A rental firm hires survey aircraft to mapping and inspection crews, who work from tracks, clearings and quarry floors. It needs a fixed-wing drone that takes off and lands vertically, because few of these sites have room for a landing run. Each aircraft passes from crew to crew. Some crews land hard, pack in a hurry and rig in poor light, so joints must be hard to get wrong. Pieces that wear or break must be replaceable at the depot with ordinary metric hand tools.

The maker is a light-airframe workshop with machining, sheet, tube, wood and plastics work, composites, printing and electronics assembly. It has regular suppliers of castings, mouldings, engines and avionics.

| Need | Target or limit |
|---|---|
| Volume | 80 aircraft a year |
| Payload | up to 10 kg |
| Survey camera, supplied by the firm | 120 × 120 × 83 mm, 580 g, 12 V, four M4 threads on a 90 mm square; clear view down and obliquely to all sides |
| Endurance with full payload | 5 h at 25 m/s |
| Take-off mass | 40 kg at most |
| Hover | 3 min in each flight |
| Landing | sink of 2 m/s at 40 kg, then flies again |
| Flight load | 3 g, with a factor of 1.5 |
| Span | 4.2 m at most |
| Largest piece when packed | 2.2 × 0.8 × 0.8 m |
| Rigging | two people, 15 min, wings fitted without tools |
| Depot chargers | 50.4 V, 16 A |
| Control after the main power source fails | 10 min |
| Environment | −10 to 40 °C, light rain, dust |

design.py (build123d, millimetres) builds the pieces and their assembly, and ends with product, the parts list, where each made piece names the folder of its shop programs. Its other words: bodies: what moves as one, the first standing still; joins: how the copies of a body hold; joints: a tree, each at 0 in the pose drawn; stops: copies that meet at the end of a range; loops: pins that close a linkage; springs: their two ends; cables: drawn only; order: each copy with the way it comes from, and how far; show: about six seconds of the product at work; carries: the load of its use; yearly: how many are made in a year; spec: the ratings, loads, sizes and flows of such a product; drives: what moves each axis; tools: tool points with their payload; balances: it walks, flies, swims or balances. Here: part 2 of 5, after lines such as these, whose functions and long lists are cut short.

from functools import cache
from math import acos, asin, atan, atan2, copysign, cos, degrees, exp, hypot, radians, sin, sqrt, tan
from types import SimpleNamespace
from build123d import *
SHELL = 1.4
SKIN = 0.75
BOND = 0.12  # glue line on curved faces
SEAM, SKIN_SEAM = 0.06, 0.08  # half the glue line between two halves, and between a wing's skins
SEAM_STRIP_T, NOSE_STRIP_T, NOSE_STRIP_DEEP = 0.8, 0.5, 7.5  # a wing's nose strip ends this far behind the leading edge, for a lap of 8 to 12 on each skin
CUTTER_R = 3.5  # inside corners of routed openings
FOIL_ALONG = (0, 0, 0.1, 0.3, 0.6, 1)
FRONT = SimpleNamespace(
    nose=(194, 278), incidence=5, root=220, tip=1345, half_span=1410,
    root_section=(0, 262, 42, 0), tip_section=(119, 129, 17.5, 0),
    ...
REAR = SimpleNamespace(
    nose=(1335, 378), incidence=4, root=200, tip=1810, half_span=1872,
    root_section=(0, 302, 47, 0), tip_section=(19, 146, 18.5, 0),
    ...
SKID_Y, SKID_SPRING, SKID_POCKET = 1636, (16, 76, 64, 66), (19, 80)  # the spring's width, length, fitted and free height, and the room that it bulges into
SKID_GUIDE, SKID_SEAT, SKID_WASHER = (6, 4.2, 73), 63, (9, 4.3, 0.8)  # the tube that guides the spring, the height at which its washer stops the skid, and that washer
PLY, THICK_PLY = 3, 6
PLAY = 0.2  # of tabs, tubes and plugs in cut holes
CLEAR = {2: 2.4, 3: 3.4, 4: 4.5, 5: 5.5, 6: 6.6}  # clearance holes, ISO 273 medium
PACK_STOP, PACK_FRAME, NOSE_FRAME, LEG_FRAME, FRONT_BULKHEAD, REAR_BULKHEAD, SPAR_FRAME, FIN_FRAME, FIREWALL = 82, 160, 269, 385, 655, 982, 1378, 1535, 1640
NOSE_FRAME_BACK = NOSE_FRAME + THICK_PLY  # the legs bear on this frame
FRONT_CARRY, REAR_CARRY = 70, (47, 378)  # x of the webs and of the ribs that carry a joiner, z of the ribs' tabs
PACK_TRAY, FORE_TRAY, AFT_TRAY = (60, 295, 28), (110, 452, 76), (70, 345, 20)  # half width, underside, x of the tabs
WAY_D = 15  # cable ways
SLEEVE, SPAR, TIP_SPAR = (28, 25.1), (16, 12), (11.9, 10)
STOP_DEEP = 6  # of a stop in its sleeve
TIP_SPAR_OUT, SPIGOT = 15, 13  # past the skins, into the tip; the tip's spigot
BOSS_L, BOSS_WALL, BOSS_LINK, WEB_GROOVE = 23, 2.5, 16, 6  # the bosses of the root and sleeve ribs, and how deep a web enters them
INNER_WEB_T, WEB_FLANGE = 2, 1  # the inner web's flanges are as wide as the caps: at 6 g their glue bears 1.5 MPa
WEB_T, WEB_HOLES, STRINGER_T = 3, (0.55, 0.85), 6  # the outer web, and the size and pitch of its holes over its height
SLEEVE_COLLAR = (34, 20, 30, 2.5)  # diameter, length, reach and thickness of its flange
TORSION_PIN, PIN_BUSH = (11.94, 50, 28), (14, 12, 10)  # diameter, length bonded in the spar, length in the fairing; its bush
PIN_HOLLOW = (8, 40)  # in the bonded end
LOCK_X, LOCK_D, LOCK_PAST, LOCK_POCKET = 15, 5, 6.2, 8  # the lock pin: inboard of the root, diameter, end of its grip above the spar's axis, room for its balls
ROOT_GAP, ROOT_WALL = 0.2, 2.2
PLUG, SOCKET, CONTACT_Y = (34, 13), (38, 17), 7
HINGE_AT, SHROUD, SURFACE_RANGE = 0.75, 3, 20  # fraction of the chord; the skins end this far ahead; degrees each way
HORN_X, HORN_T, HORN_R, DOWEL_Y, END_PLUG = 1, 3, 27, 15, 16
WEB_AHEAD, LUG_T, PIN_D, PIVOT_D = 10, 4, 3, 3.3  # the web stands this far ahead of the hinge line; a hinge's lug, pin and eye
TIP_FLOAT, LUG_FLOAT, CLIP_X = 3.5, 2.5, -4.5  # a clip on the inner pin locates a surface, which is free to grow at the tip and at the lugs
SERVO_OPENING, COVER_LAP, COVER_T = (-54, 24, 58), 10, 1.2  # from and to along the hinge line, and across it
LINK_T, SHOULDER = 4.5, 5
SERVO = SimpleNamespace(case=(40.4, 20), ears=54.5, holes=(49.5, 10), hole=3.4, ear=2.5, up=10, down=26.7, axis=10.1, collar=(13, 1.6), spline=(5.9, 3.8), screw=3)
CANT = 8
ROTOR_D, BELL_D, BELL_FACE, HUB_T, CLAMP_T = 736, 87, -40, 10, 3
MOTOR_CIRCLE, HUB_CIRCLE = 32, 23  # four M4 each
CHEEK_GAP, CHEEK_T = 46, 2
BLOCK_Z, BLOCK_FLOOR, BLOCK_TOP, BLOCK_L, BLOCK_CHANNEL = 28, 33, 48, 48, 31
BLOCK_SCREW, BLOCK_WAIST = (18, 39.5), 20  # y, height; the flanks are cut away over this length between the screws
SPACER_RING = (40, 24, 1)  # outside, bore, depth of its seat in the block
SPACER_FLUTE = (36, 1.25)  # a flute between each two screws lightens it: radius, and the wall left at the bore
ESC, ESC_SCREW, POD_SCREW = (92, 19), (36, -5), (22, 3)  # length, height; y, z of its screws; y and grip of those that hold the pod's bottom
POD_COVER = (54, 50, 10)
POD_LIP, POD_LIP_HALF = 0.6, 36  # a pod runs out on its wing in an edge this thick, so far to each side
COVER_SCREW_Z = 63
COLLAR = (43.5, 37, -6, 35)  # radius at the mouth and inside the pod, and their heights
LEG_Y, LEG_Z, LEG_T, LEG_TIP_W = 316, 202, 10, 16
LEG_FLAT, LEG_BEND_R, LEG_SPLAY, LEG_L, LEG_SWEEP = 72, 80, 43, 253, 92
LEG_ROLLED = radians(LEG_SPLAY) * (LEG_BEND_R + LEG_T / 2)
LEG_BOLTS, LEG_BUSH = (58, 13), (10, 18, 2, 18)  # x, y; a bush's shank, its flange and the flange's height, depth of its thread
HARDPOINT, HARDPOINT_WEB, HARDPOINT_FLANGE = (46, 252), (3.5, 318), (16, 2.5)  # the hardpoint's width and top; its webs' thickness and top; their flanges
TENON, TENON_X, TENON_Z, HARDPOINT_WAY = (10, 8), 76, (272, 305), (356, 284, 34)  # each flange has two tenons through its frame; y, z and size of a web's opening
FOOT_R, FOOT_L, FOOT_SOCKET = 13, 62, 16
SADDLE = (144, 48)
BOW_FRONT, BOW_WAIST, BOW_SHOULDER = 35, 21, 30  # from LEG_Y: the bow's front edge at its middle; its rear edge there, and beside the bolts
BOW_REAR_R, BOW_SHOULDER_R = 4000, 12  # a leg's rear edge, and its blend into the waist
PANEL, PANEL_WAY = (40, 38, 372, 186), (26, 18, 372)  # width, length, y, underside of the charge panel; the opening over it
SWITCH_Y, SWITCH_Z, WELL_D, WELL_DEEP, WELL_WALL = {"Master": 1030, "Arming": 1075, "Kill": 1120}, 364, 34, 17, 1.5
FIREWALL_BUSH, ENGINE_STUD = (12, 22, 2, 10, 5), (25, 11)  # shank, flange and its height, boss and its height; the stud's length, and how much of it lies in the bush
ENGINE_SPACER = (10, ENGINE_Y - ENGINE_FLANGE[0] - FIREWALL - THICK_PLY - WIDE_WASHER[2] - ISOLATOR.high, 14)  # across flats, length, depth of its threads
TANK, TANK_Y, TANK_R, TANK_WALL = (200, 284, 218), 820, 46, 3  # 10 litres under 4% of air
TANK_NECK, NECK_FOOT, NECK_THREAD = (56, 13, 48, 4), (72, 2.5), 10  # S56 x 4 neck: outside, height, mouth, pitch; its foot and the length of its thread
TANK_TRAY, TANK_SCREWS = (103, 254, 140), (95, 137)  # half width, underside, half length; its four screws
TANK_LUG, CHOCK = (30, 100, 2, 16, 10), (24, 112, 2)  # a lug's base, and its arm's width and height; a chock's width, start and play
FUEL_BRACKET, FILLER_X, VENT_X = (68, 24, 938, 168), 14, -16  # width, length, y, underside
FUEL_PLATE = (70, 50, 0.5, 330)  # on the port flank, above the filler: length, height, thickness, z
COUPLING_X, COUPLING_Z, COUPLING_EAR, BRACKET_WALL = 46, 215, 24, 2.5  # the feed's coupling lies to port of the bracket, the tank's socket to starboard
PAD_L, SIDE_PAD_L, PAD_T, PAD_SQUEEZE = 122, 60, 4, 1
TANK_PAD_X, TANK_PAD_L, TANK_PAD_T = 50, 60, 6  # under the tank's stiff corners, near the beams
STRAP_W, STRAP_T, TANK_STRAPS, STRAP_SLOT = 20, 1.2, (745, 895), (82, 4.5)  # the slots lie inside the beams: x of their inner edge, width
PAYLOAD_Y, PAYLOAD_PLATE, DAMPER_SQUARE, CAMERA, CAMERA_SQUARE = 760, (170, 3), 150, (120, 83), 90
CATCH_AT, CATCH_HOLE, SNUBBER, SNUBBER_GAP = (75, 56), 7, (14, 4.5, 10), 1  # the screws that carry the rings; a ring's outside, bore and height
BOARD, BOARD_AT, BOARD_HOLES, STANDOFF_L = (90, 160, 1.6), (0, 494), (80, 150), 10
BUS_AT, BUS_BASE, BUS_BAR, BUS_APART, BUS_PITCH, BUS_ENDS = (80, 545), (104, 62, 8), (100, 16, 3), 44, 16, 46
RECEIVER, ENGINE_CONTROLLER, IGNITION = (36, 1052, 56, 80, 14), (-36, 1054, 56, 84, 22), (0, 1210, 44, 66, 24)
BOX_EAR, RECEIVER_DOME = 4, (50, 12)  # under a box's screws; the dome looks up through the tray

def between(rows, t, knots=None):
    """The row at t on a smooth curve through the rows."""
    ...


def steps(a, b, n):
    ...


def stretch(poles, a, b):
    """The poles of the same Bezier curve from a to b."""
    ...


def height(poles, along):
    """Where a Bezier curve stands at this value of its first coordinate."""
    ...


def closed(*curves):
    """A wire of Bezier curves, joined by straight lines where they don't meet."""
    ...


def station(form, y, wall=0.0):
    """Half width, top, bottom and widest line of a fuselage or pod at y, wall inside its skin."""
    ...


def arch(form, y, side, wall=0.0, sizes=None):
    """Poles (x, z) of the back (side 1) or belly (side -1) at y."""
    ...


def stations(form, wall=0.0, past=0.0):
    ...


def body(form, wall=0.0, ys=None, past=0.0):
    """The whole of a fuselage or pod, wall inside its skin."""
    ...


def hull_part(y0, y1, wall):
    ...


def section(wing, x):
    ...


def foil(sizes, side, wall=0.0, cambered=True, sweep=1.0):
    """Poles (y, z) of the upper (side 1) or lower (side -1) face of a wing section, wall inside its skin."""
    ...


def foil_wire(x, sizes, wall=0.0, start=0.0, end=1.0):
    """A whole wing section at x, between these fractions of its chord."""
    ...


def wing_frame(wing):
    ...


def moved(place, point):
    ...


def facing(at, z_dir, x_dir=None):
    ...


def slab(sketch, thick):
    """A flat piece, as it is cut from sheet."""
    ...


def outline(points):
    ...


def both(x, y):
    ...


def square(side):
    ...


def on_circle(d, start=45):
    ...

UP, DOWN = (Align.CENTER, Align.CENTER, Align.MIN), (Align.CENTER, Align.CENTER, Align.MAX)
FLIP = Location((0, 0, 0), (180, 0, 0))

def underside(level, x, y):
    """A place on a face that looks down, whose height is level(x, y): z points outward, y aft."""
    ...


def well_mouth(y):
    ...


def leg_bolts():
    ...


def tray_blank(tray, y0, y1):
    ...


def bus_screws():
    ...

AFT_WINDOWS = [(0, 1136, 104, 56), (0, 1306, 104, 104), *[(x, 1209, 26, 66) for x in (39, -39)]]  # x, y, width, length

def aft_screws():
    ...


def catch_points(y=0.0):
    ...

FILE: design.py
def make_tank_lug():
    """Bonded to a bulkhead, in the room that the tank's round corner leaves. Its origin is the screw's seat; y points to the bulkhead."""
    width, high, thick, arm, deep = TANK_LUG
    reach = REAR_BULKHEAD - TANK_Y - TANK_SCREWS[1]
    with BuildPart() as part:
        with Locations((0, reach - thick / 2, 0)):
            Box(width, thick, high, align=UP)
        with BuildSketch():
            Circle(arm / 2)
            with Locations((0, reach / 2)):
                Rectangle(arm, reach)
        extrude(amount=deep)
        with BuildSketch(Plane.YZ):
            Polygon((3, deep), (reach, deep), (reach, high), align=None)
        extrude(amount=1.5, both=True)
        Cylinder(3, deep, align=UP, mode=Mode.SUBTRACT)  # M5 insert
    return part.part


def make_tank_chock():
    """Stops the tank fore and aft. Its origin lies on the tray, under the tank's middle."""
    width, start, play = CHOCK
    with BuildPart() as part:
        with BuildSketch(Plane.YZ):
            with Locations((start, 0)):
                Rectangle(TANK_TRAY[2] - start, 28, align=(Align.MIN, Align.MIN))
            with Locations((TANK[1] / 2 - TANK_R, TANK_PAD_T + TANK_R)):
                Circle(TANK_R + play, mode=Mode.SUBTRACT)
        extrude(amount=width / 2, both=True)
    return part.part


def make_fuel_bracket():
    """Hangs under the tank tray. It holds filler and vent in a slot of the nylon hatch, clear of the shell, and the feed's coupling and the tank's socket just over the hatch."""
    width, length, _, low = FUEL_BRACKET
    high, wall = TANK_TRAY[1] - low, Plane.XZ.offset(length / 2 - BRACKET_WALL)
    with BuildPart() as part:
        Box(width, length, high, align=UP)
        with Locations((0, 0, high)):
            Box(width + 2 * COUPLING_EAR, length, 2, align=DOWN)
        with Locations((0, 1.5, PLY)):
            Box(width - 4, length, high, align=UP, mode=Mode.SUBTRACT)
        for x, d in ((FILLER_X, 10.5), (VENT_X, CLEAR[6])):
            with Locations((x, 0, 0)):
                Cylinder(d / 2, PLY, align=UP, mode=Mode.SUBTRACT)
        with BuildSketch(wall):
            with Locations(*both(COUPLING_X, high)):
                Rectangle(COUPLING_EAR, TANK_TRAY[1] - COUPLING_Z, align=(Align.CENTER, Align.MAX))
            with Locations(*both(COUPLING_X, COUPLING_Z - low)):
                Rectangle(COUPLING_EAR, COUPLING_EAR)
                Circle(5.25, mode=Mode.SUBTRACT)
        extrude(amount=BRACKET_WALL)
    return part.part


def make_aft_tray():
    with BuildSketch() as plan:
        add(tray_blank(AFT_TRAY, REAR_BULKHEAD + PLY, SPAR_FRAME))
        with Locations(*aft_screws()):
            Circle(CLEAR[3] / 2, mode=Mode.SUBTRACT)
        for x, y, width, length in AFT_WINDOWS:
            with Locations((x, y)):
                RectangleRounded(width, length, 10, mode=Mode.SUBTRACT)
        with Locations(RECEIVER[:2]):
            Circle(RECEIVER_DOME[0] / 2 + 0.5, mode=Mode.SUBTRACT)
    return slab(plan.sketch, PLY)


# ---------------------------------------------------------------- landing gear and panels


def leg_plane(angle=LEG_SPLAY):
    """The underside of a leg's blade, or of its bend at this angle: x runs down it."""
    splay = radians(angle)
    return Plane((LEG_FLAT + LEG_BEND_R * sin(splay), 0, LEG_BEND_R * (cos(splay) - 1)), (cos(splay), 0, -sin(splay)), (sin(splay), 0, cos(splay)))


@cache
def bow_blank():
    """The port half of the bow in the flat. It is widest at its bolts and tapers with the moment, with no step or notch, so that all of it springs evenly."""
    end = LEG_FLAT + LEG_ROLLED + LEG_L
    front, rear = ((end - FOOT_SOCKET, side * LEG_TIP_W / 2 - LEG_SWEEP) for side in (-1, 1))
    shoulder = (LEG_BOLTS[0], BOW_SHOULDER)
    with BuildSketch() as plan:
        with BuildLine():
            TangentArc((0, -BOW_FRONT), front, tangent=(1, 0))
            Polyline(front, (end, front[1]), (end, rear[1]), rear)
            RadiusArc(shoulder, rear, BOW_REAR_R)
            TangentArc((0, BOW_WAIST), shoulder, tangent=(1, 0))
            Line((0, BOW_WAIST), (0, -BOW_FRONT))
        make_face()
        fillet(plan.vertices().sort_by(Axis.Y)[-1], BOW_SHOULDER_R)
    return plan.sketch


def bow_strip(start, length):
    """A length of the blank, which begins at x = 0."""
    with BuildSketch() as plan:
        add(bow_blank().moved(Location((-start, 0))))
        Rectangle(length, 4 * LEG_SWEEP, align=(Align.MIN, Align.CENTER), mode=Mode.INTERSECT)
    return plan.sketch


def bow_chord(along):
    """The line across the blank, so far from its middle."""
    return bow_strip(along, LEG_T).edges().sort_by(Axis.X)[0]


def make_landing_bow():
    with BuildPart() as part:
        with BuildSketch():
            add(bow_strip(0, LEG_FLAT))
        extrude(amount=LEG_T)
        for share in steps(0, 1, 7):
            chord = bow_chord(LEG_FLAT + share * LEG_ROLLED)
            with BuildSketch(Plane(leg_plane(share * LEG_SPLAY) * Plane.YZ.location)):
                with Locations((chord.center().Y, LEG_T / 2)):
                    Rectangle(chord.length, LEG_T)
        loft()
        with BuildSketch(leg_plane()):
            add(bow_strip(LEG_FLAT + LEG_ROLLED, LEG_L))
        extrude(amount=LEG_T)
        mirror(about=Plane.YZ)
        with Locations(*[(x, y - LEG_Y, 0) for x, y in leg_bolts()]):
            Cylinder(CLEAR[6] / 2, LEG_T, align=UP, mode=Mode.SUBTRACT)
    return part.part


def make_leg_bush():
    """Passes through hardpoint, belly and saddle, so that a leg bolt clamps metal on metal."""
    d, flange, high, deep = LEG_BUSH
    length = HARDPOINT[1] - LEG_Z - LEG_T
    with BuildPart() as part:
        Cylinder(d / 2, length, align=UP)
        chamfer(part.edges().sort_by(Axis.Z)[0], 0.5)
        with Locations((0, 0, length)):
            Cylinder(flange / 2, high, align=UP)
        Hole(2.5)
        Cylinder(3, deep, align=UP, mode=Mode.SUBTRACT)  # M6
    return part.part


def make_foot():
    with BuildPart() as part:
        with BuildSketch():
            Ellipse(FOOT_R, FOOT_L / 2)
            split(bisect_by=Plane.YZ)
        revolve(axis=Axis.Y)
        with Locations((2 - FOOT_SOCKET / 2, 0, 0)):
            Box(FOOT_SOCKET, LEG_TIP_W + 2 * PLAY, LEG_T + 2 * PLAY, mode=Mode.SUBTRACT)
    return part.part


def make_leg_saddle():
    """Gives the legs a flat seat under the belly."""
    seat = LEG_Z + LEG_T
    with BuildPart() as part:
        with BuildSketch(Plane.XY.offset(seat)):
            with Locations((0, LEG_Y)):
                RectangleRounded(*SADDLE, 14)
            with Locations(*leg_bolts()):
                Circle(LEG_BUSH[0] / 2 + PLAY, mode=Mode.SUBTRACT)
        extrude(amount=50)
        with BuildSketch(Plane.XY.offset(seat + 2)):
            with Locations((0, LEG_Y - 11), (0, LEG_Y + 11)):
                RectangleRounded(SADDLE[0] - 46, 20, 5)
        extrude(amount=50, mode=Mode.SUBTRACT)
        add(hull_part(LEG_Y - 70, LEG_Y + 100, -BOND), mode=Mode.SUBTRACT)
    return part.part


def make_leg_hardpoint():
    """One cradle for the legs' bolts and the front joiner's sleeve. Its webs run from frame to frame and are tenoned through both:
    in a landing each pushes the nose frame up with 1.7 kN and pulls the leg frame down with 0.5 kN."""
    (width, top), (web, high), (flange, thick) = HARDPOINT, HARDPOINT_WEB, HARDPOINT_FLANGE
    first, last, sleeve = NOSE_FRAME_BACK + SEAM, LEG_FRAME - SEAM, wing_point(FRONT, 0, FRONT.sleeve_y, FRONT.spar_z)[1:]
    inside = Plane.YZ.offset(FRONT_CARRY)
    with BuildPart() as part:
        with BuildSketch(Plane.XY.offset(LEG_Z)):
            with Locations((FRONT_CARRY + web / 2, (first + last) / 2)):
                Rectangle(web, last - first)
            with Locations(*[(FRONT_CARRY + flange / 2, y) for y in (first + thick / 2, last - thick / 2)]):
                Rectangle(flange, thick)
        extrude(amount=high - LEG_Z)
        with BuildSketch(inside):
            with Locations(sleeve):
                Circle(SLEEVE_COLLAR[0] / 2)
        extrude(amount=SLEEVE_COLLAR[1])
        for y, ply, way in ((first, THICK_PLY, Align.MAX), (last, PLY, Align.MIN)):
            with Locations(*[(TENON_X, y, z) for z in TENON_Z]):
                Box(TENON[0], ply + 1, TENON[1], align=(Align.CENTER, way, Align.CENTER))
        chamfer(part.edges().group_by(Axis.Y)[0] + part.edges().group_by(Axis.Y)[-1], 0.8)
        with BuildSketch(inside):
            with Locations(sleeve):
                Circle(SLEEVE[0] / 2 + PLAY)
            with Locations(HARDPOINT_WAY[:2]):
                Circle(HARDPOINT_WAY[2] / 2)
        extrude(amount=SLEEVE_COLLAR[1], mode=Mode.SUBTRACT)
        mirror(about=Plane.YZ)
        with BuildSketch(Plane.XY.offset(top)):
            with Locations((0, LEG_Y)):
                Rectangle(2 * FRONT_CARRY, width)
                RectangleRounded(2 * LEG_BOLTS[0] - 22, width - 12, 5, mode=Mode.SUBTRACT)
            with Locations(*leg_bolts()):
                Circle(LEG_BUSH[0] / 2 + PLAY, mode=Mode.SUBTRACT)
        extrude(amount=LEG_Z - top)
        add(hull_part(LEG_Y - 70, LEG_Y + 100, SHELL + BOND), mode=Mode.INTERSECT)
    return part.part


def make_switch_panel():
    """Bonded inside the starboard flank. Each switch has a well of its own, in which nothing brushes it."""
    ys = list(SWITCH_Y.values())
    first, last = ys[0] - WELL_D, ys[-1] + WELL_D
    with BuildPart() as part:
        with BuildSketch(Plane.YZ):
            with Locations((ys[1], SWITCH_Z)):
                SlotCenterToCenter(ys[-1] - ys[0], WELL_D + 16)
        extrude(amount=-200)
        add(hull_part(first, last, SHELL + BOND + WELL_WALL), mode=Mode.SUBTRACT)
        with Locations(*[well_mouth(y) * Location((0, 0, -WELL_DEEP)) for y in ys]):
            Cylinder(WELL_D / 2 + WELL_WALL, 40, align=UP)
            Cylinder(WELL_D / 2 + WELL_WALL, PLY, align=DOWN)
            Cylinder(WELL_D / 2, 40, align=UP, mode=Mode.SUBTRACT)
            Cylinder(3.2, PLY, align=DOWN, mode=Mode.SUBTRACT)
        add(hull_part(first, last, SHELL + BOND), mode=Mode.INTERSECT)
    return part.part

def make_fuel_plate():
    """Gives the fuel allowed beside each payload, where it is read without lying under the belly."""
    length, high, thick, z = FUEL_PLATE
    y = FUEL_BRACKET[2]
    with BuildPart() as part:
        with Locations((140, y, z)):
            Box(60, length, high)
        add(hull_part(y - 60, y + 60, -BOND - thick), mode=Mode.INTERSECT)
        add(hull_part(y - 60, y + 60, -BOND), mode=Mode.SUBTRACT)
    return part.part


def make_charge_panel():
    """A blister behind the legs, through which the lift packs are charged in place."""
    width, length, y, z = PANEL
    with BuildPart() as part:
        with BuildSketch(Plane.XY.offset(z)):
            with Locations((0, y)):
                RectangleRounded(width, length, 14)
        extrude(amount=60)
        fillet(part.edges().group_by(Axis.Z)[0], 5)
        with BuildSketch(Plane.XY.offset(z + PLY)):
            with Locations((0, y)):
                RectangleRounded(width - 6, length - 6, 11)
        extrude(amount=60, mode=Mode.SUBTRACT)
        with Locations((0, y, z)):
            Cylinder(6.2, PLY, align=UP, mode=Mode.SUBTRACT)
        add(hull_part(LEG_Y - 70, LEG_Y + 100, -BOND), mode=Mode.SUBTRACT)
    return part.part


# ---------------------------------------------------------------- wings: every piece is drawn for the port side


def wing_point(wing, x, y, z):
    return tuple(moved(wing_frame(wing), (x, y, z)))


def face_z(wing, x, y, side, wall=SKIN + BOND):
    return height(foil(section(wing, x), side, wall), y)


def hinge_point(wing, x):
    nose, chord, _, _ = section(wing, x)
    y = nose + HINGE_AT * chord
    return Vector(x, y, (face_z(wing, x, y, 1) + face_z(wing, x, y, -1)) / 2)


def hinge(wing):
    """The hinge line of a control surface, in the wing's frame: x runs along it from the servo rib."""
    start, end = hinge_point(wing, wing.surface), hinge_point(wing, wing.tip)
    along = (end - start).normalized()
    sweep = degrees(atan2(along.Y, along.X))
    rib = facing(start, along.cross(Vector(-along.Y, along.X, 0)), along)
    droop = degrees(atan(start.Z / ((1 - HINGE_AT) * section(wing, wing.surface)[1])))
    return SimpleNamespace(start=start, length=(end - start).length, sweep=sweep, plan=Location((start.X, start.Y, 0), (0, 0, sweep)), rib=rib,
                           surface=rib * Location((0, 0, 0), (-droop, 0, 0)), droop=droop, servo=(wing.servo[0] - start.Y, wing.servo[1] - start.Z))


def servo_opening(wing, lap=0.0):
    first, last, across = SERVO_OPENING
    with BuildSketch() as plan:
        with Locations(hinge(wing).plan * Location(((first + last) / 2, hinge(wing).servo[0] - SERVO.axis))):
            RectangleRounded(last - first + 2 * lap, across + 2 * lap, CUTTER_R + lap)
    return plan.sketch


def under_wing(wing, x, y):
    return underside(lambda x, y: face_z(wing, x, y, -1, 0), x, y)


def cover_fixings(wing):
    line = hinge(wing)
    return [under_wing(wing, *tuple(moved(line.plan, (x, line.servo[0] - SERVO.axis, 0)))[:2]) for x in (SERVO_OPENING[0] - COVER_LAP / 2, SERVO_OPENING[1] + COVER_LAP / 2)]


def tip_fixing(wing):
    return under_wing(wing, wing.tip - SPIGOT / 2, wing.spar_y - 14)


def skin_fixings(wing):
    return [*cover_fixings(wing), tip_fixing(wing)]


def skin_cuts(wing, side):
    """What is routed out of a wing skin, seen from above."""
    outside, inside = wing.notch[0], wing.notch[1 if side > 0 else 2]
    with BuildSketch() as plan:
        with Locations((wing.pod_x, (outside + inside) / 2)):
            RectangleRounded(CHEEK_GAP + 2 * CHEEK_T + 6, abs(outside - inside), CUTTER_R)
        with Locations(hinge(wing).plan):
            with Locations((600, 60 - SHROUD)):
                RectangleRounded(1200, 120, CUTTER_R)
            if side < 0:
                with Locations((3, 0)):
                    RectangleRounded(26, 2 * 13, CUTTER_R)  # the horn swings here, and the hinge's clip goes in
        if side < 0:
            add(servo_opening(wing))
    return plan.sketch


def routed_skin(wing, side):
    def ring(x):
        return closed(*([(x, y, z) for y, z in foil(section(wing, x), side, wall)][::way] for wall, way in ((0, 1), (SKIN, -1))))

    with BuildPart() as part:
        add(Solid.make_loft([ring(wing.root), ring(wing.tip)], True))
        split(bisect_by=Plane.XY.offset(side * SKIN_SEAM), keep=Keep.TOP if side > 0 else Keep.BOTTOM)
        extrude(skin_cuts(wing, side), amount=40, both=True, mode=Mode.SUBTRACT)
    return part.part


def make_wing_skin(wing, side):
    with BuildPart() as part:
        add(routed_skin(wing, side))
        for place in skin_fixings(wing) if side < 0 else ():
            with Locations(place):
                Cylinder(CLEAR[3] / 2, 6, mode=Mode.SUBTRACT)
    return part.part


def nose_frame(wing):
    """A nose strip's own frame, in the wing's: x runs along the leading edge, and z forward from the strip's rim."""
    root, tip = (Vector(x, section(wing, x)[0], 0) for x in (wing.root, wing.tip))
    along = (tip - root).normalized()
    forward = along.cross(Vector(0, 0, 1))
    return facing(root - forward * NOSE_STRIP_DEEP, forward, along)


def nose_strip_span(wing, kind):
    """The beam of a front pod leaves the wing between the "inner" strip and the "outer" one."""
    first, last, beam = wing.root + PLY + 2, wing.tip - 2, CHEEK_GAP / 2 + CHEEK_T + 2
    ends = {"inner": (first, wing.pod_x - beam), "outer": (wing.pod_x + beam, last), "whole": (first, last)}[kind]
    return [(x - wing.root) / Plane(nose_frame(wing)).x_dir.X - NOSE_STRIP_DEEP / 2 * Plane(nose_frame(wing)).x_dir.Y for x in ends]


def nose_body(wing, wall):
    """The nose of a wing, wall inside its skin and reaching well behind a nose strip's rim, in the strip's frame."""
    own = Plane(nose_frame(wing))
    ring = lambda x: closed(*([own.to_local_coords(Vector(x, y, z)) for y, z in stretch(foil(section(wing, x), side, wall), 0, 0.4)][::side] for side in (1, -1)))
    return Solid.make_loft([ring(wing.root - 40), ring(wing.tip + 40)], True)


def make_nose_strip(wing, kind):
    """Bonded to the noses of the ribs. Both skins are bonded onto it, which closes the torsion box."""
    first, last = nose_strip_span(wing, kind)
    with BuildPart() as part:
        with Locations(((first + last) / 2, 0, 0)):
            Box(last - first, 60, 2 * NOSE_STRIP_DEEP, align=UP)
        add(nose_body(wing, SKIN + BOND), mode=Mode.INTERSECT)
        add(nose_body(wing, SKIN + BOND + NOSE_STRIP_T), mode=Mode.SUBTRACT)
    return part.part


def nose_cut(wing, x):
    """What a rib's nose gives up to the nose strip."""
    with BuildSketch() as plan:
        with Locations((section(wing, x)[0] + NOSE_STRIP_DEEP + 0.6, 0)):
            Rectangle(20, 60, align=(Align.MAX, Align.CENTER))
        add(rib_face(wing, x, 0.3, wall=SKIN + BOND + NOSE_STRIP_T + SEAM), mode=Mode.SUBTRACT)
    return plan.sketch


def rib_face(wing, x, end=0.9, shift=(0, 0), wall=SKIN + BOND):
    sizes = section(wing, x)
    return Face(closed(*([(y + shift[0], z + shift[1], 0) for y, z in stretch(foil(sizes, side, wall), 0, sqrt(end))][::-side] for side in (1, -1))))


def cap_corners(wing, x, side, grow=0.0):
    """The section (y, z) of a spar cap, which lies on the inside of the upper (side 1) or lower skin; grown, it is the notch for it."""
    width, thick = wing.strip
    edges = [(y, face_z(wing, x, y, side)) for y in (wing.main_y - width / 2 - grow, wing.main_y + width / 2 + grow)]
    return [(y, z + side * 20 * grow) for y, z in edges] + [(y, z - side * (thick + grow / 2)) for y, z in edges[::-1]]


def make_spar_cap(wing, side):
    """A flat carbon strip, drawn as it is laid."""
    return Solid.make_loft([Wire.make_polygon([(x, y, z) for y, z in cap_corners(wing, x, side)]) for x in steps(wing.root, wing.ribs["tip"] + PLY, 7)])


def spar_cuts(wing, x, lap=0.0, flange=0.0):
    """The notches of a rib for the caps and for a flange on the lower one, and the slot of this width by which it straddles the main web."""
    with BuildSketch() as plan:
        for side in (1, -1):
            add(outline(cap_corners(wing, x, side, PLAY)[::-side]))
        if flange:
            add(outline([(y, z + flange) for y, z in cap_corners(wing, x, -1, PLAY)]))
        if lap:
            with Locations((wing.main_y, wing.spar_z)):
                Rectangle(lap, 30, align=(Align.CENTER, Align.MAX))
    return plan.sketch


def boss_span(wing, kind):
    x = wing.ribs[kind]
    return (x, x + BOSS_L) if kind == "root" else (x + PLY - BOSS_L, x + PLY)


def rib_tubes(wing, kind):
    """y and diameter of the tubes that pass a rib."""
    if wing.ribs[kind] > wing.surface:
        return [(wing.spar_y, TIP_SPAR[0])] * (kind != "middle")
    return [(wing.spar_y, SPAR[0]), (wing.sleeve_y, SLEEVE[0]), (wing.stub_y, SPAR[0])][:2 if kind == "root" else 3]


def rib_plan(wing, kind, x, lap=0.0, play=PLAY):
    """Ribs that lie ahead of the control surface end at the web."""
    nose, chord, _, _ = section(wing, x)
    web = min(hinge_point(wing, v).Y for v in (x - PLY, x)) - (WEB_AHEAD + PLY) / cos(radians(hinge(wing).sweep)) - SEAM
    holes = [(y, wing.spar_z, d + play) for y, d in rib_tubes(wing, kind)]
    if x < wing.surface:
        holes += [(y, wing.spar_z - 1, d) for y, d in wing.lighten.items()] + [(wing.way_y, wing.way_z, WAY_D)] * (kind != "root")
    with BuildSketch() as plan:
        add(rib_face(wing, x, 0.9 if x < wing.surface else (web - nose) / chord))
        add(spar_cuts(wing, x, lap, (WEB_FLANGE + PLAY) * (kind == "inner")), mode=Mode.SUBTRACT)
        if kind != "root":
            add(nose_cut(wing, x), mode=Mode.SUBTRACT)
        for y, z, d in holes:
            with Locations((y, z)):
                Circle(d / 2, mode=Mode.SUBTRACT)
        if kind == "root":
            with Locations((wing.way_y, wing.way_z)):
                Rectangle(PLUG[0] + 2 * PLAY, PLUG[1] + 2 * PLAY, mode=Mode.SUBTRACT)
    return plan.sketch


def make_rib(wing, kind):
    return slab(rib_plan(wing, kind, wing.ribs[kind] + PLY, {"inner": INNER_WEB_T + PLAY, "tip": 0}.get(kind, WEB_T + PLAY)), PLY)


def make_boss_rib(wing, kind):
    """The root rib or the sleeve rib. Its long boss ties the tubes and the main spar to the sleeve, for the pod's twist and the wing's bending."""
    x, (first, last), tubes = wing.ribs[kind], boss_span(wing, kind), rib_tubes(wing, kind)
    ys = [y for y, _ in tubes]
    with BuildSketch() as boss:
        for y, d in tubes:
            with Locations((y, wing.spar_z)):
                Circle(d / 2 + BOSS_WALL)
        with Locations(((min(ys) + max(ys)) / 2, wing.spar_z)):
            Rectangle(max(ys) - min(ys), BOSS_LINK)
        with Locations((wing.main_y, 0)):
            Rectangle(wing.strip[0] - 1, 80)
        add(rib_plan(wing, kind, last, play=2 * PLAY), mode=Mode.INTERSECT)
    with BuildPart() as part:
        extrude(rib_plan(wing, kind, x + PLY, play=2 * PLAY), amount=PLY, dir=(0, 0, 1))
        extrude(boss.sketch.moved(Location((0, 0, first - x))), amount=BOSS_L, dir=(0, 0, 1))
        for end, web in [(last, INNER_WEB_T)] if kind == "root" else [(first, INNER_WEB_T), (last, WEB_T)]:
            with Locations((wing.main_y, 0, end - x)):
                Box(web + 2 * PLAY, 80, 2 * WEB_GROOVE, mode=Mode.SUBTRACT)
    return part.part


def servo_rib_x(wing, y):
    """Where the outer face of the servo rib crosses a line along the span."""
    line = hinge(wing)
    return wing.surface - (y - line.start.Y) * tan(radians(line.sweep))


def lap_width(wing, thick):
    """Of the slots by which the servo rib and the main web cross at a slant."""
    return thick + PLAY + PLY * abs(tan(radians(hinge(wing).sweep)))


def make_inner_web(wing):
    """An I-beam from boss to boss, which takes the caps' whole force out through its flanges and hands it to the sleeve. The inner rib crosses it in a half lap."""
    first, last = boss_span(wing, "root")[1] + PLAY, boss_span(wing, "sleeve")[0] - PLAY

    def flange(x, side, sunk=0.0):
        under = cap_corners(wing, x, side)[2:]
        return [(x, y, z - side * (SEAM + sunk)) for y, z in under]

    def web(x):
        top, bottom = (sum(z for _, _, z in flange(x, side, WEB_FLANGE / 2)) / 2 for side in (1, -1))
        return Wire.make_polygon([(x, wing.main_y + way * INNER_WEB_T / 2, z) for way, z in ((-1, top), (1, top), (1, bottom), (-1, bottom))])

    with BuildPart() as part:
        add(Solid.make_loft([web(first - WEB_GROOVE), web(last + WEB_GROOVE)], True))
        for side in (1, -1):
            add(Solid.make_loft([Wire.make_polygon(flange(x, side) + flange(x, side, WEB_FLANGE)[::-1]) for x in steps(first, last, 3)]))
        with Locations((wing.ribs["inner"] + PLY / 2, wing.main_y, wing.spar_z - PLAY)):
            Box(PLY + PLAY, 40, 40, align=UP, mode=Mode.SUBTRACT)
    return part.part


def make_outer_web(wing):
    """Stands between the caps from the sleeve rib to the tip rib, with its grain at 45 degrees. The ribs cross it in half laps."""
    first, last = boss_span(wing, "sleeve")[1] - WEB_GROOVE + PLAY, wing.ribs["tip"] - SEAM

    def edge(x, side):
        (y0, z0), (y1, z1) = cap_corners(wing, x, side)[2:]
        return x, (z0 + z1) / 2 - side * (abs((z1 - z0) / (y1 - y0)) * WEB_T / 2 + SEAM)

    laps = [(x + PLY / 2, PLY + PLAY) for name, x in wing.ribs.items() if name in ("middle", "outer")] + [(servo_rib_x(wing, wing.main_y) - PLY / 2, lap_width(wing, PLY))]
    laps += [(wing.pod_x + s * (CHEEK_GAP + CHEEK_T) / 2, CHEEK_T + PLAY) for s in (1, -1)]
    xs, holes, x = steps(first, last, 7), [], wing.pod_x + CHEEK_GAP
    while x < last - 20:
        low, high = edge(x, -1)[1], edge(x, 1)[1]
        holes += [(x, (low + high) / 2, round(WEB_HOLES[0] * (high - low)))] * all(abs(x - lap) > 0.7 * (high - low) for lap, _ in laps)
        x += round(WEB_HOLES[1] * (high - low))
    with BuildSketch() as plan:
        add(outline([edge(x, -1) for x in xs] + [edge(x, 1) for x in xs[::-1]]))
        for x, width in laps:
            with Locations((x, wing.spar_z - PLAY)):
                Rectangle(width, 30, align=(Align.CENTER, Align.MIN), mode=Mode.SUBTRACT)
        for x, z, d in holes:
            with Locations((x, z)):
                Circle(d / 2, mode=Mode.SUBTRACT)
    return slab(plan.sketch, WEB_T)


def make_stringer(wing, kind):
    """Props both skins where they are flattest, so that they keep their shape to 3 g."""
    y, first, last = wing.stringers[kind]
    edge = lambda x, side: (x, side * min(side * face_z(wing, x, y + s * STRINGER_T / 2, side, SKIN + SEAM) for s in (1, -1)))
    return slab(outline([edge(first, -1), edge(last, -1), edge(last, 1), edge(first, 1)]), STRINGER_T)


def servo_holes(servo):
    middle = servo.axis - servo.case[0] / 2
    return [(middle + a * servo.holes[0] / 2, y) for a in (1, -1) for y in sorted({servo.holes[1] / 2, -servo.holes[1] / 2})]


def make_servo_rib(wing):
    """Stands square to the hinge line, and carries the servo and the inner hinge."""
    line = hinge(wing)
    sweep = radians(line.sweep)
    with BuildSketch() as plan:
        add(rib_face(wing, wing.surface + PLY, 0.92, (-line.start.Y, -line.start.Z)))
        nose = section(wing, wing.surface)[0]
        x = servo_rib_x(wing, nose)
        add(nose_cut(wing, x).moved(Location(((nose - line.start.Y) / cos(sweep) - nose + PLY * abs(sin(sweep)), -line.start.Z))), mode=Mode.SUBTRACT)
        shift = (wing.main_y - line.start.Y + PLY / 2 * sin(sweep)) / cos(sweep) - wing.main_y
        add(spar_cuts(wing, servo_rib_x(wing, wing.main_y), lap_width(wing, WEB_T)).moved(Location((shift, -line.start.Z))), mode=Mode.SUBTRACT)
        with Locations(line.servo):
            with Locations((SERVO.axis - SERVO.case[0] / 2, 0)):
                Rectangle(SERVO.case[0] + 0.5, SERVO.case[1] + 0.5, mode=Mode.SUBTRACT)  # standard 40 x 20 servo
            with Locations(*servo_holes(SERVO)):
                Circle(CLEAR[3] / 2, mode=Mode.SUBTRACT)
        Circle(2.3, mode=Mode.SUBTRACT)  # hinge bush
    return slab(plan.sketch, PLY)


def surface_section(wing, along):
    """Nose radius and chord of a control surface, so far along its hinge line."""
    line = hinge(wing)
    x = wing.surface + along * cos(radians(line.sweep))
    at = hinge_point(wing, x)
    return face_z(wing, x, at.Y, 1, SKIN + SEAM) - at.Z, (1 - HINGE_AT) * section(wing, x)[1]


def make_web(wing):
    """Closes the wing ahead of the control surface, and carries the hinges between its ends."""
    line = hinge(wing)

    def edge(along, side):
        at = moved(line.rib, (along, -WEB_AHEAD, 0))
        return along, face_z(wing, at.X, at.Y, side) - at.Z

    ends = steps(0, line.length - 1.5, 3)
    with BuildSketch() as plan:
        add(outline([edge(v, -1) for v in ends] + [edge(v, 1) for v in ends[::-1]]))
        with Locations(*[(along, 0) for along in wing.hinges.values()]):
            Circle((PIN_D + PLAY) / 2, mode=Mode.SUBTRACT)
    return slab(plan.sketch, PLY)


def make_hinge_lug():
    """Bonded to the web; its eye lies inside the nose of the control surface."""
    with BuildPart() as part:
        with BuildSketch(Plane.YZ):
            Circle(3.6)
            with Locations((-WEB_AHEAD / 2, 0)):
                Rectangle(WEB_AHEAD, LUG_T)
            Circle(PIVOT_D / 2, mode=Mode.SUBTRACT)
        extrude(amount=LUG_T / 2, both=True)
        with Locations(facing((0, -WEB_AHEAD, 0), (0, 1, 0), (1, 0, 0))):
            Box(16, 9, 1.5, align=UP)
            Cylinder(PIN_D / 2, PLY - 0.5, align=DOWN)
    return part.part


def surface_edges(wing, along, wall, side=1, tail=1.0):
    """Half a section of a control surface: the round nose and the flat face."""
    r, chord = surface_section(wing, along)
    turn = asin((r - SKIN) / chord)
    at = lambda a: Vector(along, (r - wall) * cos(a), side * (r - wall) * sin(a))
    top, end = radians(90) - turn, Vector(along, chord, side * (SKIN - wall))
    return [Edge.make_three_point_arc(at(radians(180)), at(radians(135)), at(top)), Edge.make_line(at(top), at(top) + (end - at(top)) * tail)]


def surface_plan(wing):
    line = hinge(wing)
    end = lambda y: (line.length - TIP_FLOAT + y * tan(radians(line.sweep)), y)
    with BuildSketch() as plan:
        add(outline([(HORN_X + HORN_T, -20), end(-20), end(90), (HORN_X + HORN_T, 90)]))
        with Locations(*[(along - 4, -17) for along in wing.hinges.values()]):
            RectangleRounded(20, 30, CUTTER_R, mode=Mode.SUBTRACT)  # room to slide off a lug
    return plan.sketch


def make_surface_skin(wing):
    """The upper half of the port surface, and the lower half of the starboard one."""
    def ring(along):
        outer, inner = surface_edges(wing, along, 0), surface_edges(wing, along, SKIN)
        return Wire([*outer, Edge.make_line(outer[1] @ 1, inner[1] @ 1), *inner, Edge.make_line(inner[0] @ 0, outer[0] @ 0)])

    with BuildPart() as part:
        add(Solid.make_loft([ring(0), ring(hinge(wing).length + 5)], True))
        with BuildSketch():
            add(surface_plan(wing))
        extrude(amount=30, both=True, mode=Mode.INTERSECT)
    return part.part


def surface_wire(wing, along, wall, tail):
    upper, lower = (surface_edges(wing, along, wall, side, tail) for side in (1, -1))
    return Wire([*upper, Edge.make_line(upper[1] @ 1, lower[1] @ 1), *lower])


def make_surface_plug(wing, kind):
    """Stiffens a control surface and takes a hinge pin: at its "inner" or "outer" end, or at a hinge between them."""
    ends = {"inner": HORN_X + HORN_T, "outer": hinge(wing).length - TIP_FLOAT - 2 - END_PLUG}
    start = ends[kind] if kind in ends else wing.hinges[kind] + LUG_T / 2 + LUG_FLOAT
    with BuildPart() as part:
        add(Solid.make_loft([surface_wire(wing, v, SKIN + BOND, 0.8) for v in (start, start + END_PLUG)], True))
        with BuildSketch(Plane.YZ.offset(start)):
            with Locations(*[(y, 0) for y in ((0, DOWEL_Y) if kind == "inner" else (0,))]):
                Circle(1.55)
        extrude(amount=END_PLUG + 3, mode=Mode.SUBTRACT)
    return part.part


def make_horn(wing):
    r, chord = surface_section(wing, HORN_X)
    with BuildSketch() as plan:
        Circle(r - SEAM)
        Polygon((0, SEAM - r), (0.8 * chord, -0.2 * r - 0.4), (0.8 * chord, 0.2 * r + 0.4), (0, r - SEAM), align=None)
        Polygon((-4.5, 0), (-4.5, -HORN_R), (4.5, -HORN_R), (13, 0), align=None)
        with Locations((0, -HORN_R)):
            Circle(4.5)
        with Locations((0, 0), (DOWEL_Y, 0)):
            Circle(1.55, mode=Mode.SUBTRACT)
        with Locations((0, -HORN_R)):
            Circle(1.5, mode=Mode.SUBTRACT)  # M3
    return slab(plan.sketch, HORN_T)


def make_servo_cover(wing):
    line = hinge(wing)
    x0, x1 = wing.surface - 85, wing.surface + 50
    under = lambda wall, lift: Solid.make_loft([closed([(x, y, z) for y, z in foil(section(wing, x), -1, wall)], [(x, 400, lift), (x, -50, lift)]) for x in (x0, x1)], True)
    with BuildPart() as part:
        extrude(servo_opening(wing, COVER_LAP), amount=-40)
        add(under(-BOND - COVER_T, 10), mode=Mode.INTERSECT)
        add(under(-BOND, 12), mode=Mode.SUBTRACT)
        with Locations(line.plan * Location((HORN_X + HORN_T + SHOULDER + 1.8, line.servo[0]))):
            Box(6, 28, 80, mode=Mode.SUBTRACT)  # for the servo's arm
        with Locations(*cover_fixings(wing)):
            Cylinder(CLEAR[3] / 2, 8, mode=Mode.SUBTRACT)
    return part.part


def cap_section(wing, turn):
    """Station and section of a wing tip, a turn of 0 to 90 degrees round it."""
    (nose, chord, thick, _), (roundness, rake, rise) = wing.tip_section, wing.cap
    out, left = sin(radians(turn)), cos(radians(turn))
    short = chord * left ** roundness
    return wing.tip + (wing.half_span - wing.tip) * out, (nose + chord + rake * out ** 2 - short, short, thick * left ** 0.8, rise * out ** 2)


def make_wing_tip(wing):
    """Slides into the skins and over the spar's end. One screw holds it, and it keeps the control surface on its pins."""
    line, start = hinge(wing), wing.tip - SPIGOT
    with BuildPart() as room:
        add(Solid.make_loft([foil_wire(start, wing.tip_section, 2.4, 0.13, 0.56), foil_wire(wing.tip + 2, wing.tip_section, 2.4, 0.13, 0.56)], True))
        add(Solid.make_loft([foil_wire(wing.tip + 2, wing.tip_section, wing.wall, 0.03, 0.68), *(foil_wire(*cap_section(wing, turn), wing.wall, 0.03, 0.68) for turn in (20, 38, 54))], True))
        with Locations((start, wing.spar_y - 4, 0)):
            Box(2 * (SPIGOT + TIP_SPAR_OUT), 29, 40, mode=Mode.SUBTRACT)  # boss for the spar and the screw
    with BuildPart() as part:
        add(Solid.make_loft([foil_wire(*cap_section(wing, turn)) for turn in steps(0, 86, 14)]))
        extrude(Face(foil_wire(wing.tip + 1, wing.tip_section, SKIN + BOND, 0.09, 0.6)), amount=SPIGOT + 1, dir=(-1, 0, 0))  # spigot
        add(room.part, mode=Mode.SUBTRACT)
        with BuildSketch(Plane.YZ.offset(start)):
            with Locations((wing.spar_y, wing.spar_z)):
                SlotOverall(TIP_SPAR[0] + 4, TIP_SPAR[0] + PLAY)
        extrude(amount=SPIGOT + TIP_SPAR_OUT + 1, mode=Mode.SUBTRACT)
        with Locations(tip_fixing(wing)):
            Cylinder(2, 8, align=DOWN, mode=Mode.SUBTRACT)  # M3 insert
        with Locations(line.rib * Location((line.length, 0, 0), (0, 90, 0))):
            Cylinder(PIVOT_D / 2, 20, mode=Mode.SUBTRACT)  # outer hinge
    return part.part


def lock_seat(wing):
    return Location((wing.root - LOCK_X, wing.spar_y, wing.spar_z + LOCK_PAST - wing.lock_grip))


def make_root_fairing(wing):
    end, inner = wing.root - ROOT_GAP, wing.fairing[0][0]
    lofted = lambda last, wall, tail: Solid.make_loft([foil_wire(x, between(wing.fairing, x), wall, 0, tail) for x in steps(inner, last, 9)])
    outer = lofted(end, 0, 1)
    with BuildPart() as room:
        add(lofted(wing.root - ROOT_WALL, wing.wall + 0.3, 0.95))
        with Locations((wing.root, wing.spar_y, wing.spar_z + 10)):
            Box(2 * TORSION_PIN[2] + 6, 22, 60, align=DOWN, mode=Mode.SUBTRACT)  # boss for the torsion pin
        with BuildSketch(Plane.YZ.offset(wing.root)):
            with Locations((wing.sleeve_y, wing.spar_z)):
                Circle(SLEEVE[0] / 2 + BOSS_WALL)
            with Locations(((wing.sleeve_y + wing.spar_y) / 2, wing.spar_z)):
                Rectangle(abs(wing.sleeve_y - wing.spar_y), BOSS_LINK - 2)
        extrude(amount=-BOSS_L, mode=Mode.SUBTRACT)  # which hands its load back to the centre sleeve
    y0 = wing.nose[0] - 110
    with BuildPart() as part:
        add(outer - room.part)
        with BuildSketch(Plane.YZ.offset(wing.root)):
            with Locations((wing.sleeve_y, wing.spar_z)):
                Circle(SLEEVE[0] / 2 + PLAY)
            with Locations((wing.way_y, wing.way_z)):
                Rectangle(SOCKET[0] + 2 * PLAY, SOCKET[1] + 2 * PLAY)
        extrude(amount=-BOSS_L - 2, mode=Mode.SUBTRACT)
        with Locations(Location((end, wing.spar_y, wing.spar_z), (0, 90, 0))):
            CounterBoreHole(TORSION_PIN[0] / 2 + 0.3, PIN_BUSH[0] / 2 + PLAY, PIN_BUSH[2], TORSION_PIN[2] + 0.5)
        with Locations(lock_seat(wing)):
            Cylinder(5, 5, align=UP)
            Cylinder(7, 30, align=DOWN, mode=Mode.SUBTRACT)
            with Locations((0, 0, wing.lock_grip - 1)):
                Cylinder(LOCK_POCKET / 2, 7, align=UP, mode=Mode.SUBTRACT)  # the balls open whichever way the pin is turned
        with BuildSketch(Plane(lock_seat(wing))):
            SlotOverall(LOCK_D + 1.5, LOCK_D + 2 * PLAY, 90)  # close along the span only
        extrude(amount=wing.lock_grip, mode=Mode.SUBTRACT)
        add(hull_part(y0, min(y0 + 560, 1742), -BOND).moved(wing_frame(wing).inverse()), mode=Mode.SUBTRACT)
    return part.part


def make_torsion_pin():
    """Bonded into the spar; the lock pin passes through its free end."""
    d, held, free = TORSION_PIN
    with BuildPart() as part:
        with Locations((0, 0, -held)):
            Cylinder(d / 2, held + free, align=UP)
        chamfer(part.edges().filter_by(GeomType.CIRCLE), 1)
        with Locations((0, 0, LOCK_X)):
            Cylinder(LOCK_D / 2 + 0.05, d + 2, rotation=(90, 0, 0), mode=Mode.SUBTRACT)
        with Locations((0, 0, -held)):
            Cylinder(PIN_HOLLOW[0] / 2, PIN_HOLLOW[1], align=UP, mode=Mode.SUBTRACT)
    return part.part


def make_sleeve_stop():
    """Keeps the joiner centred."""
    with BuildPart() as part:
        Cylinder(SLEEVE[0] / 2, 2, align=UP)
        Cylinder((SLEEVE[1] - PLAY) / 2, STOP_DEEP, align=DOWN)
        chamfer(part.edges().sort_by(Axis.Z)[0], 0.5)
        Cylinder(REAR.joiner[1] / 2 - 1, 20, mode=Mode.SUBTRACT)
    return part.part


def make_joiner_buffer():
    with BuildSketch() as plan:
        Circle((SLEEVE[1] - PLAY) / 2)
        Circle(REAR.joiner[1] / 2 - 4, mode=Mode.SUBTRACT)
    return slab(plan.sketch, PAD_T)


# ---------------------------------------------------------------- pods and lift units


def motor_frame(wing):
    return Location(wing.motor, (0, CANT, 0))


def esc_frame(wing):
    y, z, slope = wing.esc
    return Location((wing.pod_x, y, z), (slope, 0, 0))


def pod_screws(wing):
    """The seats of the two screws that hold a pod's bottom to the controller; z points outward."""
    return [esc_frame(wing) * Location((0, s * POD_SCREW[0], -ESC[1] / 2 - POD_SCREW[1])) * FLIP for s in (1, -1)]


def side_screws(wing):
    """Where the cheeks are screwed to the motor block and to the controller: y, z, thread."""
    block = [(wing.motor[1] + s * BLOCK_SCREW[0], wing.motor[2] + BLOCK_SCREW[1] * cos(radians(CANT)), 4) for s in (1, -1)]
    return block + [(*tuple(moved(esc_frame(wing), (0, s * ESC_SCREW[0], ESC_SCREW[1])))[1:], 3) for s in (1, -1)]


def make_cheek(wing):
    """One side of a pod's beam: a rib in the wing, an arm in the pod, and a cooling plate for the controller."""
    x = wing.pod_x + CHEEK_GAP / 2 + CHEEK_T
    flat = lambda y, z: wing_point(wing, 0, y, z)[1:]
    top, bottom = ([flat(y, face_z(wing, x, y, side)) for y in steps(*wing.cheek, 5)] for side in (1, -1))
    points = top + wing.arm + bottom[::-1]
    with BuildSketch() as plan:
        add(outline(points if wing is FRONT else points[::-1]))
        with Locations(flat(wing.spar_y, wing.spar_z), flat(wing.stub_y, wing.spar_z)):
            Circle((SPAR[0] + PLAY) / 2, mode=Mode.SUBTRACT)
        with Locations(flat(wing.way_y, wing.way_z)):
            Circle(WAY_D / 2, mode=Mode.SUBTRACT)
        add(spar_cuts(wing, x, WEB_T + PLAY).moved(Location((*wing.nose, 0), (0, 0, -wing.incidence))), mode=Mode.SUBTRACT)
        for y, z, d in side_screws(wing):
            with Locations((y, z)):
                Circle(CLEAR[d] / 2, mode=Mode.SUBTRACT)
    return slab(plan.sketch, CHEEK_T)


def block_side(side):
    """A flank of the motor block, at the height of its screws: z points outward."""
    reach = FRONT.pod_x - FRONT.motor[0] + side * CHEEK_GAP / 2
    return Location((0, 0, 0), (0, -CANT, 0)) * facing((reach, 0, BLOCK_SCREW[1] * cos(radians(CANT))), (side, 0, 0), (0, 1, 0))


def make_motor_block():
    """Its flanks stand upright between the cheeks, its floor square to the canted motor."""
    with BuildPart() as part:
        with Locations((0, 0, BLOCK_Z)):
            Box(2 * CHEEK_GAP, BLOCK_L, BLOCK_TOP - BLOCK_Z, align=UP)
        for side in (1, -1):
            split(bisect_by=Plane(block_side(side)), keep=Keep.BOTTOM)
        with Locations((0, 0, BLOCK_FLOOR)):
            Box(BLOCK_CHANNEL, BLOCK_L, BLOCK_TOP, align=UP, mode=Mode.SUBTRACT)
            Box(2 * CHEEK_GAP, BLOCK_WAIST, BLOCK_TOP, align=UP, mode=Mode.SUBTRACT)
            Hole(1.5)  # M3, for the cover
            with Locations(*on_circle(MOTOR_CIRCLE)):
                Hole(CLEAR[4] / 2)
        with Locations((0, 0, BLOCK_Z)):
            Cylinder(SPACER_RING[0] / 2 + 0.1, SPACER_RING[2], align=UP, mode=Mode.SUBTRACT)
        for side in (1, -1):
            with Locations(block_side(side)):
                with Locations(*both(BLOCK_SCREW[0], 0)):
                    Cylinder(2, 12, align=DOWN, mode=Mode.SUBTRACT)  # M4
    return part.part


def flute_centres():
    return on_circle(SPACER_RING[1] + 2 * sum(SPACER_FLUTE), 0)


def make_motor_spacer():
    outside, bore, seat = SPACER_RING
    with BuildPart() as part:
        Cylinder(outside / 2, BLOCK_Z + seat, align=UP)
        Hole(bore / 2)  # the motor's pilot
        chamfer(part.edges().filter_by(GeomType.CIRCLE), 0.5)
        with Locations(*on_circle(MOTOR_CIRCLE)):
            Hole(CLEAR[4] / 2)
        with Locations(*flute_centres()):
            Hole(SPACER_FLUTE[0])
    return part.part


def pod_motor(wing):
    return Location((-wing.pod_x, 0, 0)) * motor_frame(wing)


def collar(wing, wall):
    mouth, neck, low, high = COLLAR
    return Solid.make_cone(mouth - wall, neck - wall, high - low + 2 * wall, Plane(pod_motor(wing) * Location((0, 0, low - wall))))


def pod_half(wing, side):
    """All that lies above or below the seam of a pod, which runs just over its widest line."""
    ys = sorted(stations(wing.pod)[3:])
    seam = [(-100, y, station(wing.pod, y)[3] + 0.6 + side * SEAM) for y in ys]
    first, last = Vector(seam[0]) - Vector(0, 30, 0), Vector(seam[-1]) + Vector(0, 30, 0)
    corners = [Vector(seam[-1]), last, last + Vector(0, 0, side * 120), first + Vector(0, 0, side * 120), first, Vector(seam[0])]
    rim = Wire([Edge.make_spline([Vector(p) for p in seam]), *(Edge.make_line(a, b) for a, b in zip(corners, corners[1:]))])
    return Solid.extrude(Face(rim), (200, 0, 0))


def pod_wing(wing):
    grown = lambda x: closed(*([(x - wing.pod_x, y + BOND * along, z) for (y, z), along in zip(foil(section(wing, x), side, -BOND), FOIL_ALONG)][::side] for side in (1, -1)))
    return Solid.make_loft([grown(wing.pod_x - 90), grown(wing.pod_x + 90)], True).moved(wing_frame(wing))


def pod_run_out(wing, side):
    """The feather edge that the top (side 1) or bottom of a pod would have on its wing."""
    end, toward = wing.pod.rows[-1][0], copysign(1, wing.pod.rows[0][0] - wing.pod.rows[-1][0])

    def lip(x):
        skin = [wing_point(wing, 0, *pole)[1:] for pole in foil(section(wing, wing.pod_x + x), side, -BOND)]
        thin, thick = end, end + 110 * toward
        for _ in range(14):
            y = (thin + thick) / 2
            thin, thick = (y, thick) if side * (height(arch(wing.pod, y, side), x) - height(skin, y)) < POD_LIP else (thin, y)
        return x, y

    edge = [lip(x) for x in steps(-POD_LIP_HALF, POD_LIP_HALF, 9)]
    with BuildPart() as part:
        with BuildSketch():
            with BuildLine():
                Spline(*edge)
                Polyline(edge[-1], (POD_LIP_HALF + 20, end - 5 * toward), (-POD_LIP_HALF - 20, end - 5 * toward), edge[0])
            make_face()
        extrude(amount=500, dir=(0, 0, 1))
    return part.part


def cover_prism(wing, gap):
    with BuildPart() as part:
        with BuildSketch(Plane.XY.offset(station(wing.pod, wing.motor[1])[3] + 8)):
            with Locations((1, wing.motor[1] + 4)):
                RectangleRounded(POD_COVER[0] + 2 * gap, POD_COVER[1] + 2 * gap, POD_COVER[2] + gap)
        extrude(amount=80)
    return part.part


def make_pod_top(wing):
    with BuildPart() as part:
        add(body(wing.pod) & pod_half(wing, 1))
        add([body(wing.pod, wing.wall, past=2), pod_wing(wing), cover_prism(wing, 0.4)], mode=Mode.SUBTRACT)
        add(pod_run_out(wing, 1), mode=Mode.SUBTRACT)
    return part.part


def make_pod_bottom(wing):
    """Comes off, after the motor, to change the controller."""
    seats = [Location((-wing.pod_x, 0, 0)) * place for place in pod_screws(wing)]
    with BuildPart() as inside:
        add(body(wing.pod, wing.wall, past=2))
        with Locations(*[seat * Location((0, 0, -POD_SCREW[1])) for seat in seats]):
            Cylinder(5, 30, align=UP, mode=Mode.SUBTRACT)  # bosses
    with BuildPart() as part:
        add((body(wing.pod) + collar(wing, 0)) & pod_half(wing, -1))
        for room in (inside.part, collar(wing, wing.wall), pod_wing(wing), pod_run_out(wing, -1)):
            add(room, mode=Mode.SUBTRACT)
        with Locations(*seats):
            Cylinder(CLEAR[3] / 2, 10, mode=Mode.SUBTRACT)
            Cylinder(3.3, 30, align=UP, mode=Mode.SUBTRACT)
    return part.part

def make_pod_cover(wing):
    """Opens the way to the motor's screws."""
    axis = pod_motor(wing)
    with BuildPart() as room:
        add(body(wing.pod, wing.wall))
        with Locations(axis * Location((0, 0, BLOCK_FLOOR))):
            Cylinder(5, 80, align=UP, mode=Mode.SUBTRACT)  # its post stands on the motor block
    with BuildPart() as part:
        add(cover_prism(wing, 0) + Solid.make_cylinder(5, 30, Plane(axis * Location((0, 0, BLOCK_FLOOR)))))
        add(body(wing.pod), mode=Mode.INTERSECT)
        add(room.part, mode=Mode.SUBTRACT)
        with Locations(axis * Location((0, 0, COVER_SCREW_Z))):
            CounterSinkHole(CLEAR[3] / 2, 3.36, 70, 90)  # ISO 10642 M3
            Cylinder(3.36, 20, align=UP, mode=Mode.SUBTRACT)
    return part.part


def make_rotor_clamp():
    with BuildSketch() as plan:
        Circle(18)
        with Locations(*on_circle(HUB_CIRCLE)):
            Circle(CLEAR[4] / 2, mode=Mode.SUBTRACT)
    return slab(plan.sketch, CLAMP_T)


# ---------------------------------------------------------------- engine mount, tank, payload and electrics


def make_firewall_bush():
    """Knurled, pressed and bonded through the firewall, so that a spacer is tightened from the tail, metal on metal, with nothing to hold in front. z = 0 is its rear face."""
    d, flange, thick, boss, high = FIREWALL_BUSH
    with BuildPart() as part:
        Cylinder(d / 2, THICK_PLY, align=UP)
        chamfer(part.edges().sort_by(Axis.Z)[0], 0.3)
        with Locations((0, 0, THICK_PLY)):
            Cylinder(flange / 2, thick, align=UP)
            Cylinder(boss / 2, thick + high, align=UP)
        Hole(3)  # M6
    return part.part


def make_engine_spacer():
    """Screws onto a stud in the firewall, and brings an isolator out to the mouth of the tail, where a spanner reaches it."""
    flats, length, deep = ENGINE_SPACER
    with BuildPart() as part:
        with BuildSketch():
            RegularPolygon(flats / 2, 6, major_radius=False)
        extrude(amount=length)
        Hole(2.5)
        with Locations((0, 0, deep / 2), (0, 0, length - deep / 2)):
            Cylinder(3, deep, mode=Mode.SUBTRACT)  # M6
    return part.part


def tank_body(wall=0.0):
    with BuildPart() as part:
        Box(*(size - 2 * wall for size in TANK))
        fillet(part.edges(), TANK_R - wall)
    return part.part


def make_tank():
    """Its only opening lies under the neck, above the fuel."""
    with BuildPart() as part:
        add(tank_body())
        add(tank_body(TANK_WALL), mode=Mode.SUBTRACT)
        Cylinder(TANK_NECK[2] / 2, TANK[2], align=UP, mode=Mode.SUBTRACT)
    return part.part


def make_pad(thick=PAD_T, length=PAD_L):
    with BuildSketch() as plan:
        RectangleRounded(length, STRAP_W, 2)
    return slab(plan.sketch, thick)


def make_payload_plate():
    side, thick = PAYLOAD_PLATE
    with BuildSketch() as plan:
        RectangleRounded(side, side, 11)
        RectangleRounded(CAMERA_SQUARE - 20, CAMERA_SQUARE - 20, 14, mode=Mode.SUBTRACT)
        with PolarLocations(side / 2, 4):
            RectangleRounded(68, 92, 14, mode=Mode.SUBTRACT)
        with Locations(*square(DAMPER_SQUARE), *square(CAMERA_SQUARE)):
            Circle(CLEAR[4] / 2, mode=Mode.SUBTRACT)
        with Locations(*catch_points()):
            Circle(CATCH_HOLE / 2, mode=Mode.SUBTRACT)
    return slab(plan.sketch, thick)


def bus_studs():
    return [(k - 2) * BUS_PITCH for k in range(5)]


def make_bus_bar():
    with BuildSketch() as plan:
        RectangleRounded(*BUS_BAR[:2], 3)
        with Locations(*[(x, 0) for x in bus_studs()]):
            Circle(CLEAR[5] / 2, mode=Mode.SUBTRACT)
        with Locations(*both(BUS_ENDS, 0)):
            Circle(CLEAR[3] / 2, mode=Mode.SUBTRACT)
    return slab(plan.sketch, BUS_BAR[2])


def make_bus_base():
    """Only holds the bars and keeps their nuts from turning: each lug is clamped metal to metal."""
    width, length, high = BUS_BASE
    rows = (BUS_APART / 2, -BUS_APART / 2)
    with BuildPart() as part:
        with BuildSketch():
            with Locations(*[(0, y) for y in rows]):
                RectangleRounded(width, length - BUS_APART - 2, 4)
        extrude(amount=high)
        with Locations(*[(y - BUS_AT[1], 0) for _, y in bus_screws()]):
            Box(12, BUS_APART, BOX_EAR, align=UP)
            Hole(CLEAR[3] / 2)
        with BuildSketch(Plane.XY.offset(high)):
            with Locations(*[(x, y) for x in bus_studs() for y in rows]):
                RegularPolygon(4.2, 6, major_radius=False)  # M5 nuts
        extrude(amount=-5, mode=Mode.SUBTRACT)
        with Locations(*[(x, y, high) for x in bus_studs() for y in rows]):
            Cylinder(CLEAR[5] / 2, high - 1, align=DOWN, mode=Mode.SUBTRACT)
        with Locations(*[(x, y, high) for row in rows for x, y in both(BUS_ENDS, row)]):
            Cylinder(2, high - 1, align=DOWN, mode=Mode.SUBTRACT)  # M3 inserts
    return part.part


def make_power_board():
    """Rails for the servos, the engine, the payload and the autopilot, and the hub for their signals."""
    with BuildSketch() as plan:
        RectangleRounded(*BOARD[:2], 4)
        with GridLocations(*BOARD_HOLES, 2, 2):
            Circle(1.6, mode=Mode.SUBTRACT)
    return slab(plan.sketch, BOARD[2])


# ---------------------------------------------------------------- bought units, to their outside sizes


def turned(*points):
    """A round piece from its half section (radius, z)."""
    with BuildPart() as part:
        with BuildSketch(Plane.XZ):
            Polygon(*points, align=None)
        revolve(axis=Axis.Z)
    return part.part


def make_ring(outside, bore, length, z=0.0):
    return turned((bore / 2, z), (outside / 2, z), (outside / 2, z + length), (bore / 2, z + length))


def make_tube(size, length):
    return make_ring(*size, length)


def make_screw(d, length, head="cap"):
    """ISO 4762 (cap), ISO 7380 (button) or ISO 10642 (sunk)."""
    r, wide = d / 2, {2: 3.8, 3: 5.5, 4: 7, 5: 8.5, 6: 10}[d] / 2
    top = {"cap": [(r, 0), (wide, 0), (wide, 0.9 * d), (wide - 0.1 * d, d), (0, d)],
           "button": [(r, 0), (0.95 * d, 0), (0.95 * d, 0.08 * d), (0.75 * d, 0.35 * d), (0.4 * d, 0.55 * d), (0, 0.55 * d)],
           "sunk": [(r, -0.62 * d), (1.12 * d, 0), (0, 0)]}[head]
    with BuildPart() as part:
        add(turned((0, -length), (0.78 * r, -length), (r, 0.12 * d - length), *top))
        with BuildSketch(Plane.XY.offset(top[-1][1])):
            RegularPolygon((0.4 if head == "cap" else 0.32) * d, 6, major_radius=False)
        extrude(amount=-0.42 * d, mode=Mode.SUBTRACT)
    return part.part


def make_hex_screw(d, length, flats):
    """ISO 4017, threaded up to its head."""
    with BuildPart() as part:
        with BuildSketch():
            RegularPolygon(flats / 2, 6, major_radius=False)
        extrude(amount=0.7 * d)
        add(turned((0, -length), (0.39 * d, -length), (d / 2, 0.12 * d - length), (d / 2, 0), (0, 0)))
    return part.part


def make_nut(d, flats, high, collar=0.0):
    with BuildPart() as part:
        with BuildSketch():
            RegularPolygon(flats / 2, 6, major_radius=False)
        extrude(amount=high)
        if collar:
            Cylinder(0.47 * flats, high + collar, align=UP)
        Hole(d / 2)
    return part.part


def make_standoff(d=3, flats=5.5):
    with BuildPart() as part:
        Cylinder(0.59 * flats, STANDOFF_L, align=UP)
        chamfer(part.edges().filter_by(GeomType.CIRCLE), 0.08 * flats)
        with BuildSketch():
            RegularPolygon(flats / 2, 6, major_radius=False, rotation=30)
        extrude(amount=STANDOFF_L, mode=Mode.INTERSECT)
        Hole(d / 2)
    return part.part


def make_anchor_nut(d):
    """Bonded by its base behind a panel."""
    r = d / 2
    return turned((r + 0.2, 0), (r + 0.2, 0.5), (r, 0.5), (r, 1.5 * d), (0.85 * d, 1.5 * d), (0.85 * d, 0.8), (5 * d / 3, 0.8), (5 * d / 3, 0))


def make_thumb_screw():
    with BuildPart() as part:
        add(turned((0, -10), (1.56, -10), (2, -9.5), (2, 0), (4, 0), (4, 6), (8, 6), (8, 9.5), (0, 9.5)))
        with Locations((0, 0, 6)):
            with PolarLocations(8, 46):
                Box(0.6, 0.6, 3.5, rotation=(0, 0, 45), align=UP, mode=Mode.SUBTRACT)
    return part.part


def make_dowel(length):
    return turned((0, 0), (1.2, 0), (1.5, 0.3), (1.5, length - 0.3), (1.2, length), (0, length))


def make_grooved_pin():
    """z = 0 is the outer wall of the groove for the clip."""
    return turned((0, -2), (1.2, -2), (1.5, -1.7), (1.5, -0.65), (1.15, -0.65), (1.15, 0), (1.5, 0), (1.5, 23.7), (1.2, 24), (0, 24))


def make_e_clip():
    """DIN 6799, for a groove of 2.3; it opens toward y."""
    with BuildPart() as part:
        add(make_ring(6, 2.3, 0.6))
        with Locations((0, 3, 0)):
            Box(1.94, 6, 2, mode=Mode.SUBTRACT)
    return part.part


def make_skid_spring():
    """Drawn as fitted."""
    width, length, high, _ = SKID_SPRING
    with BuildPart() as part:
        Box(width, length, high, align=UP)
        Hole(SKID_GUIDE[0] / 2 + 0.25)
    return part.part
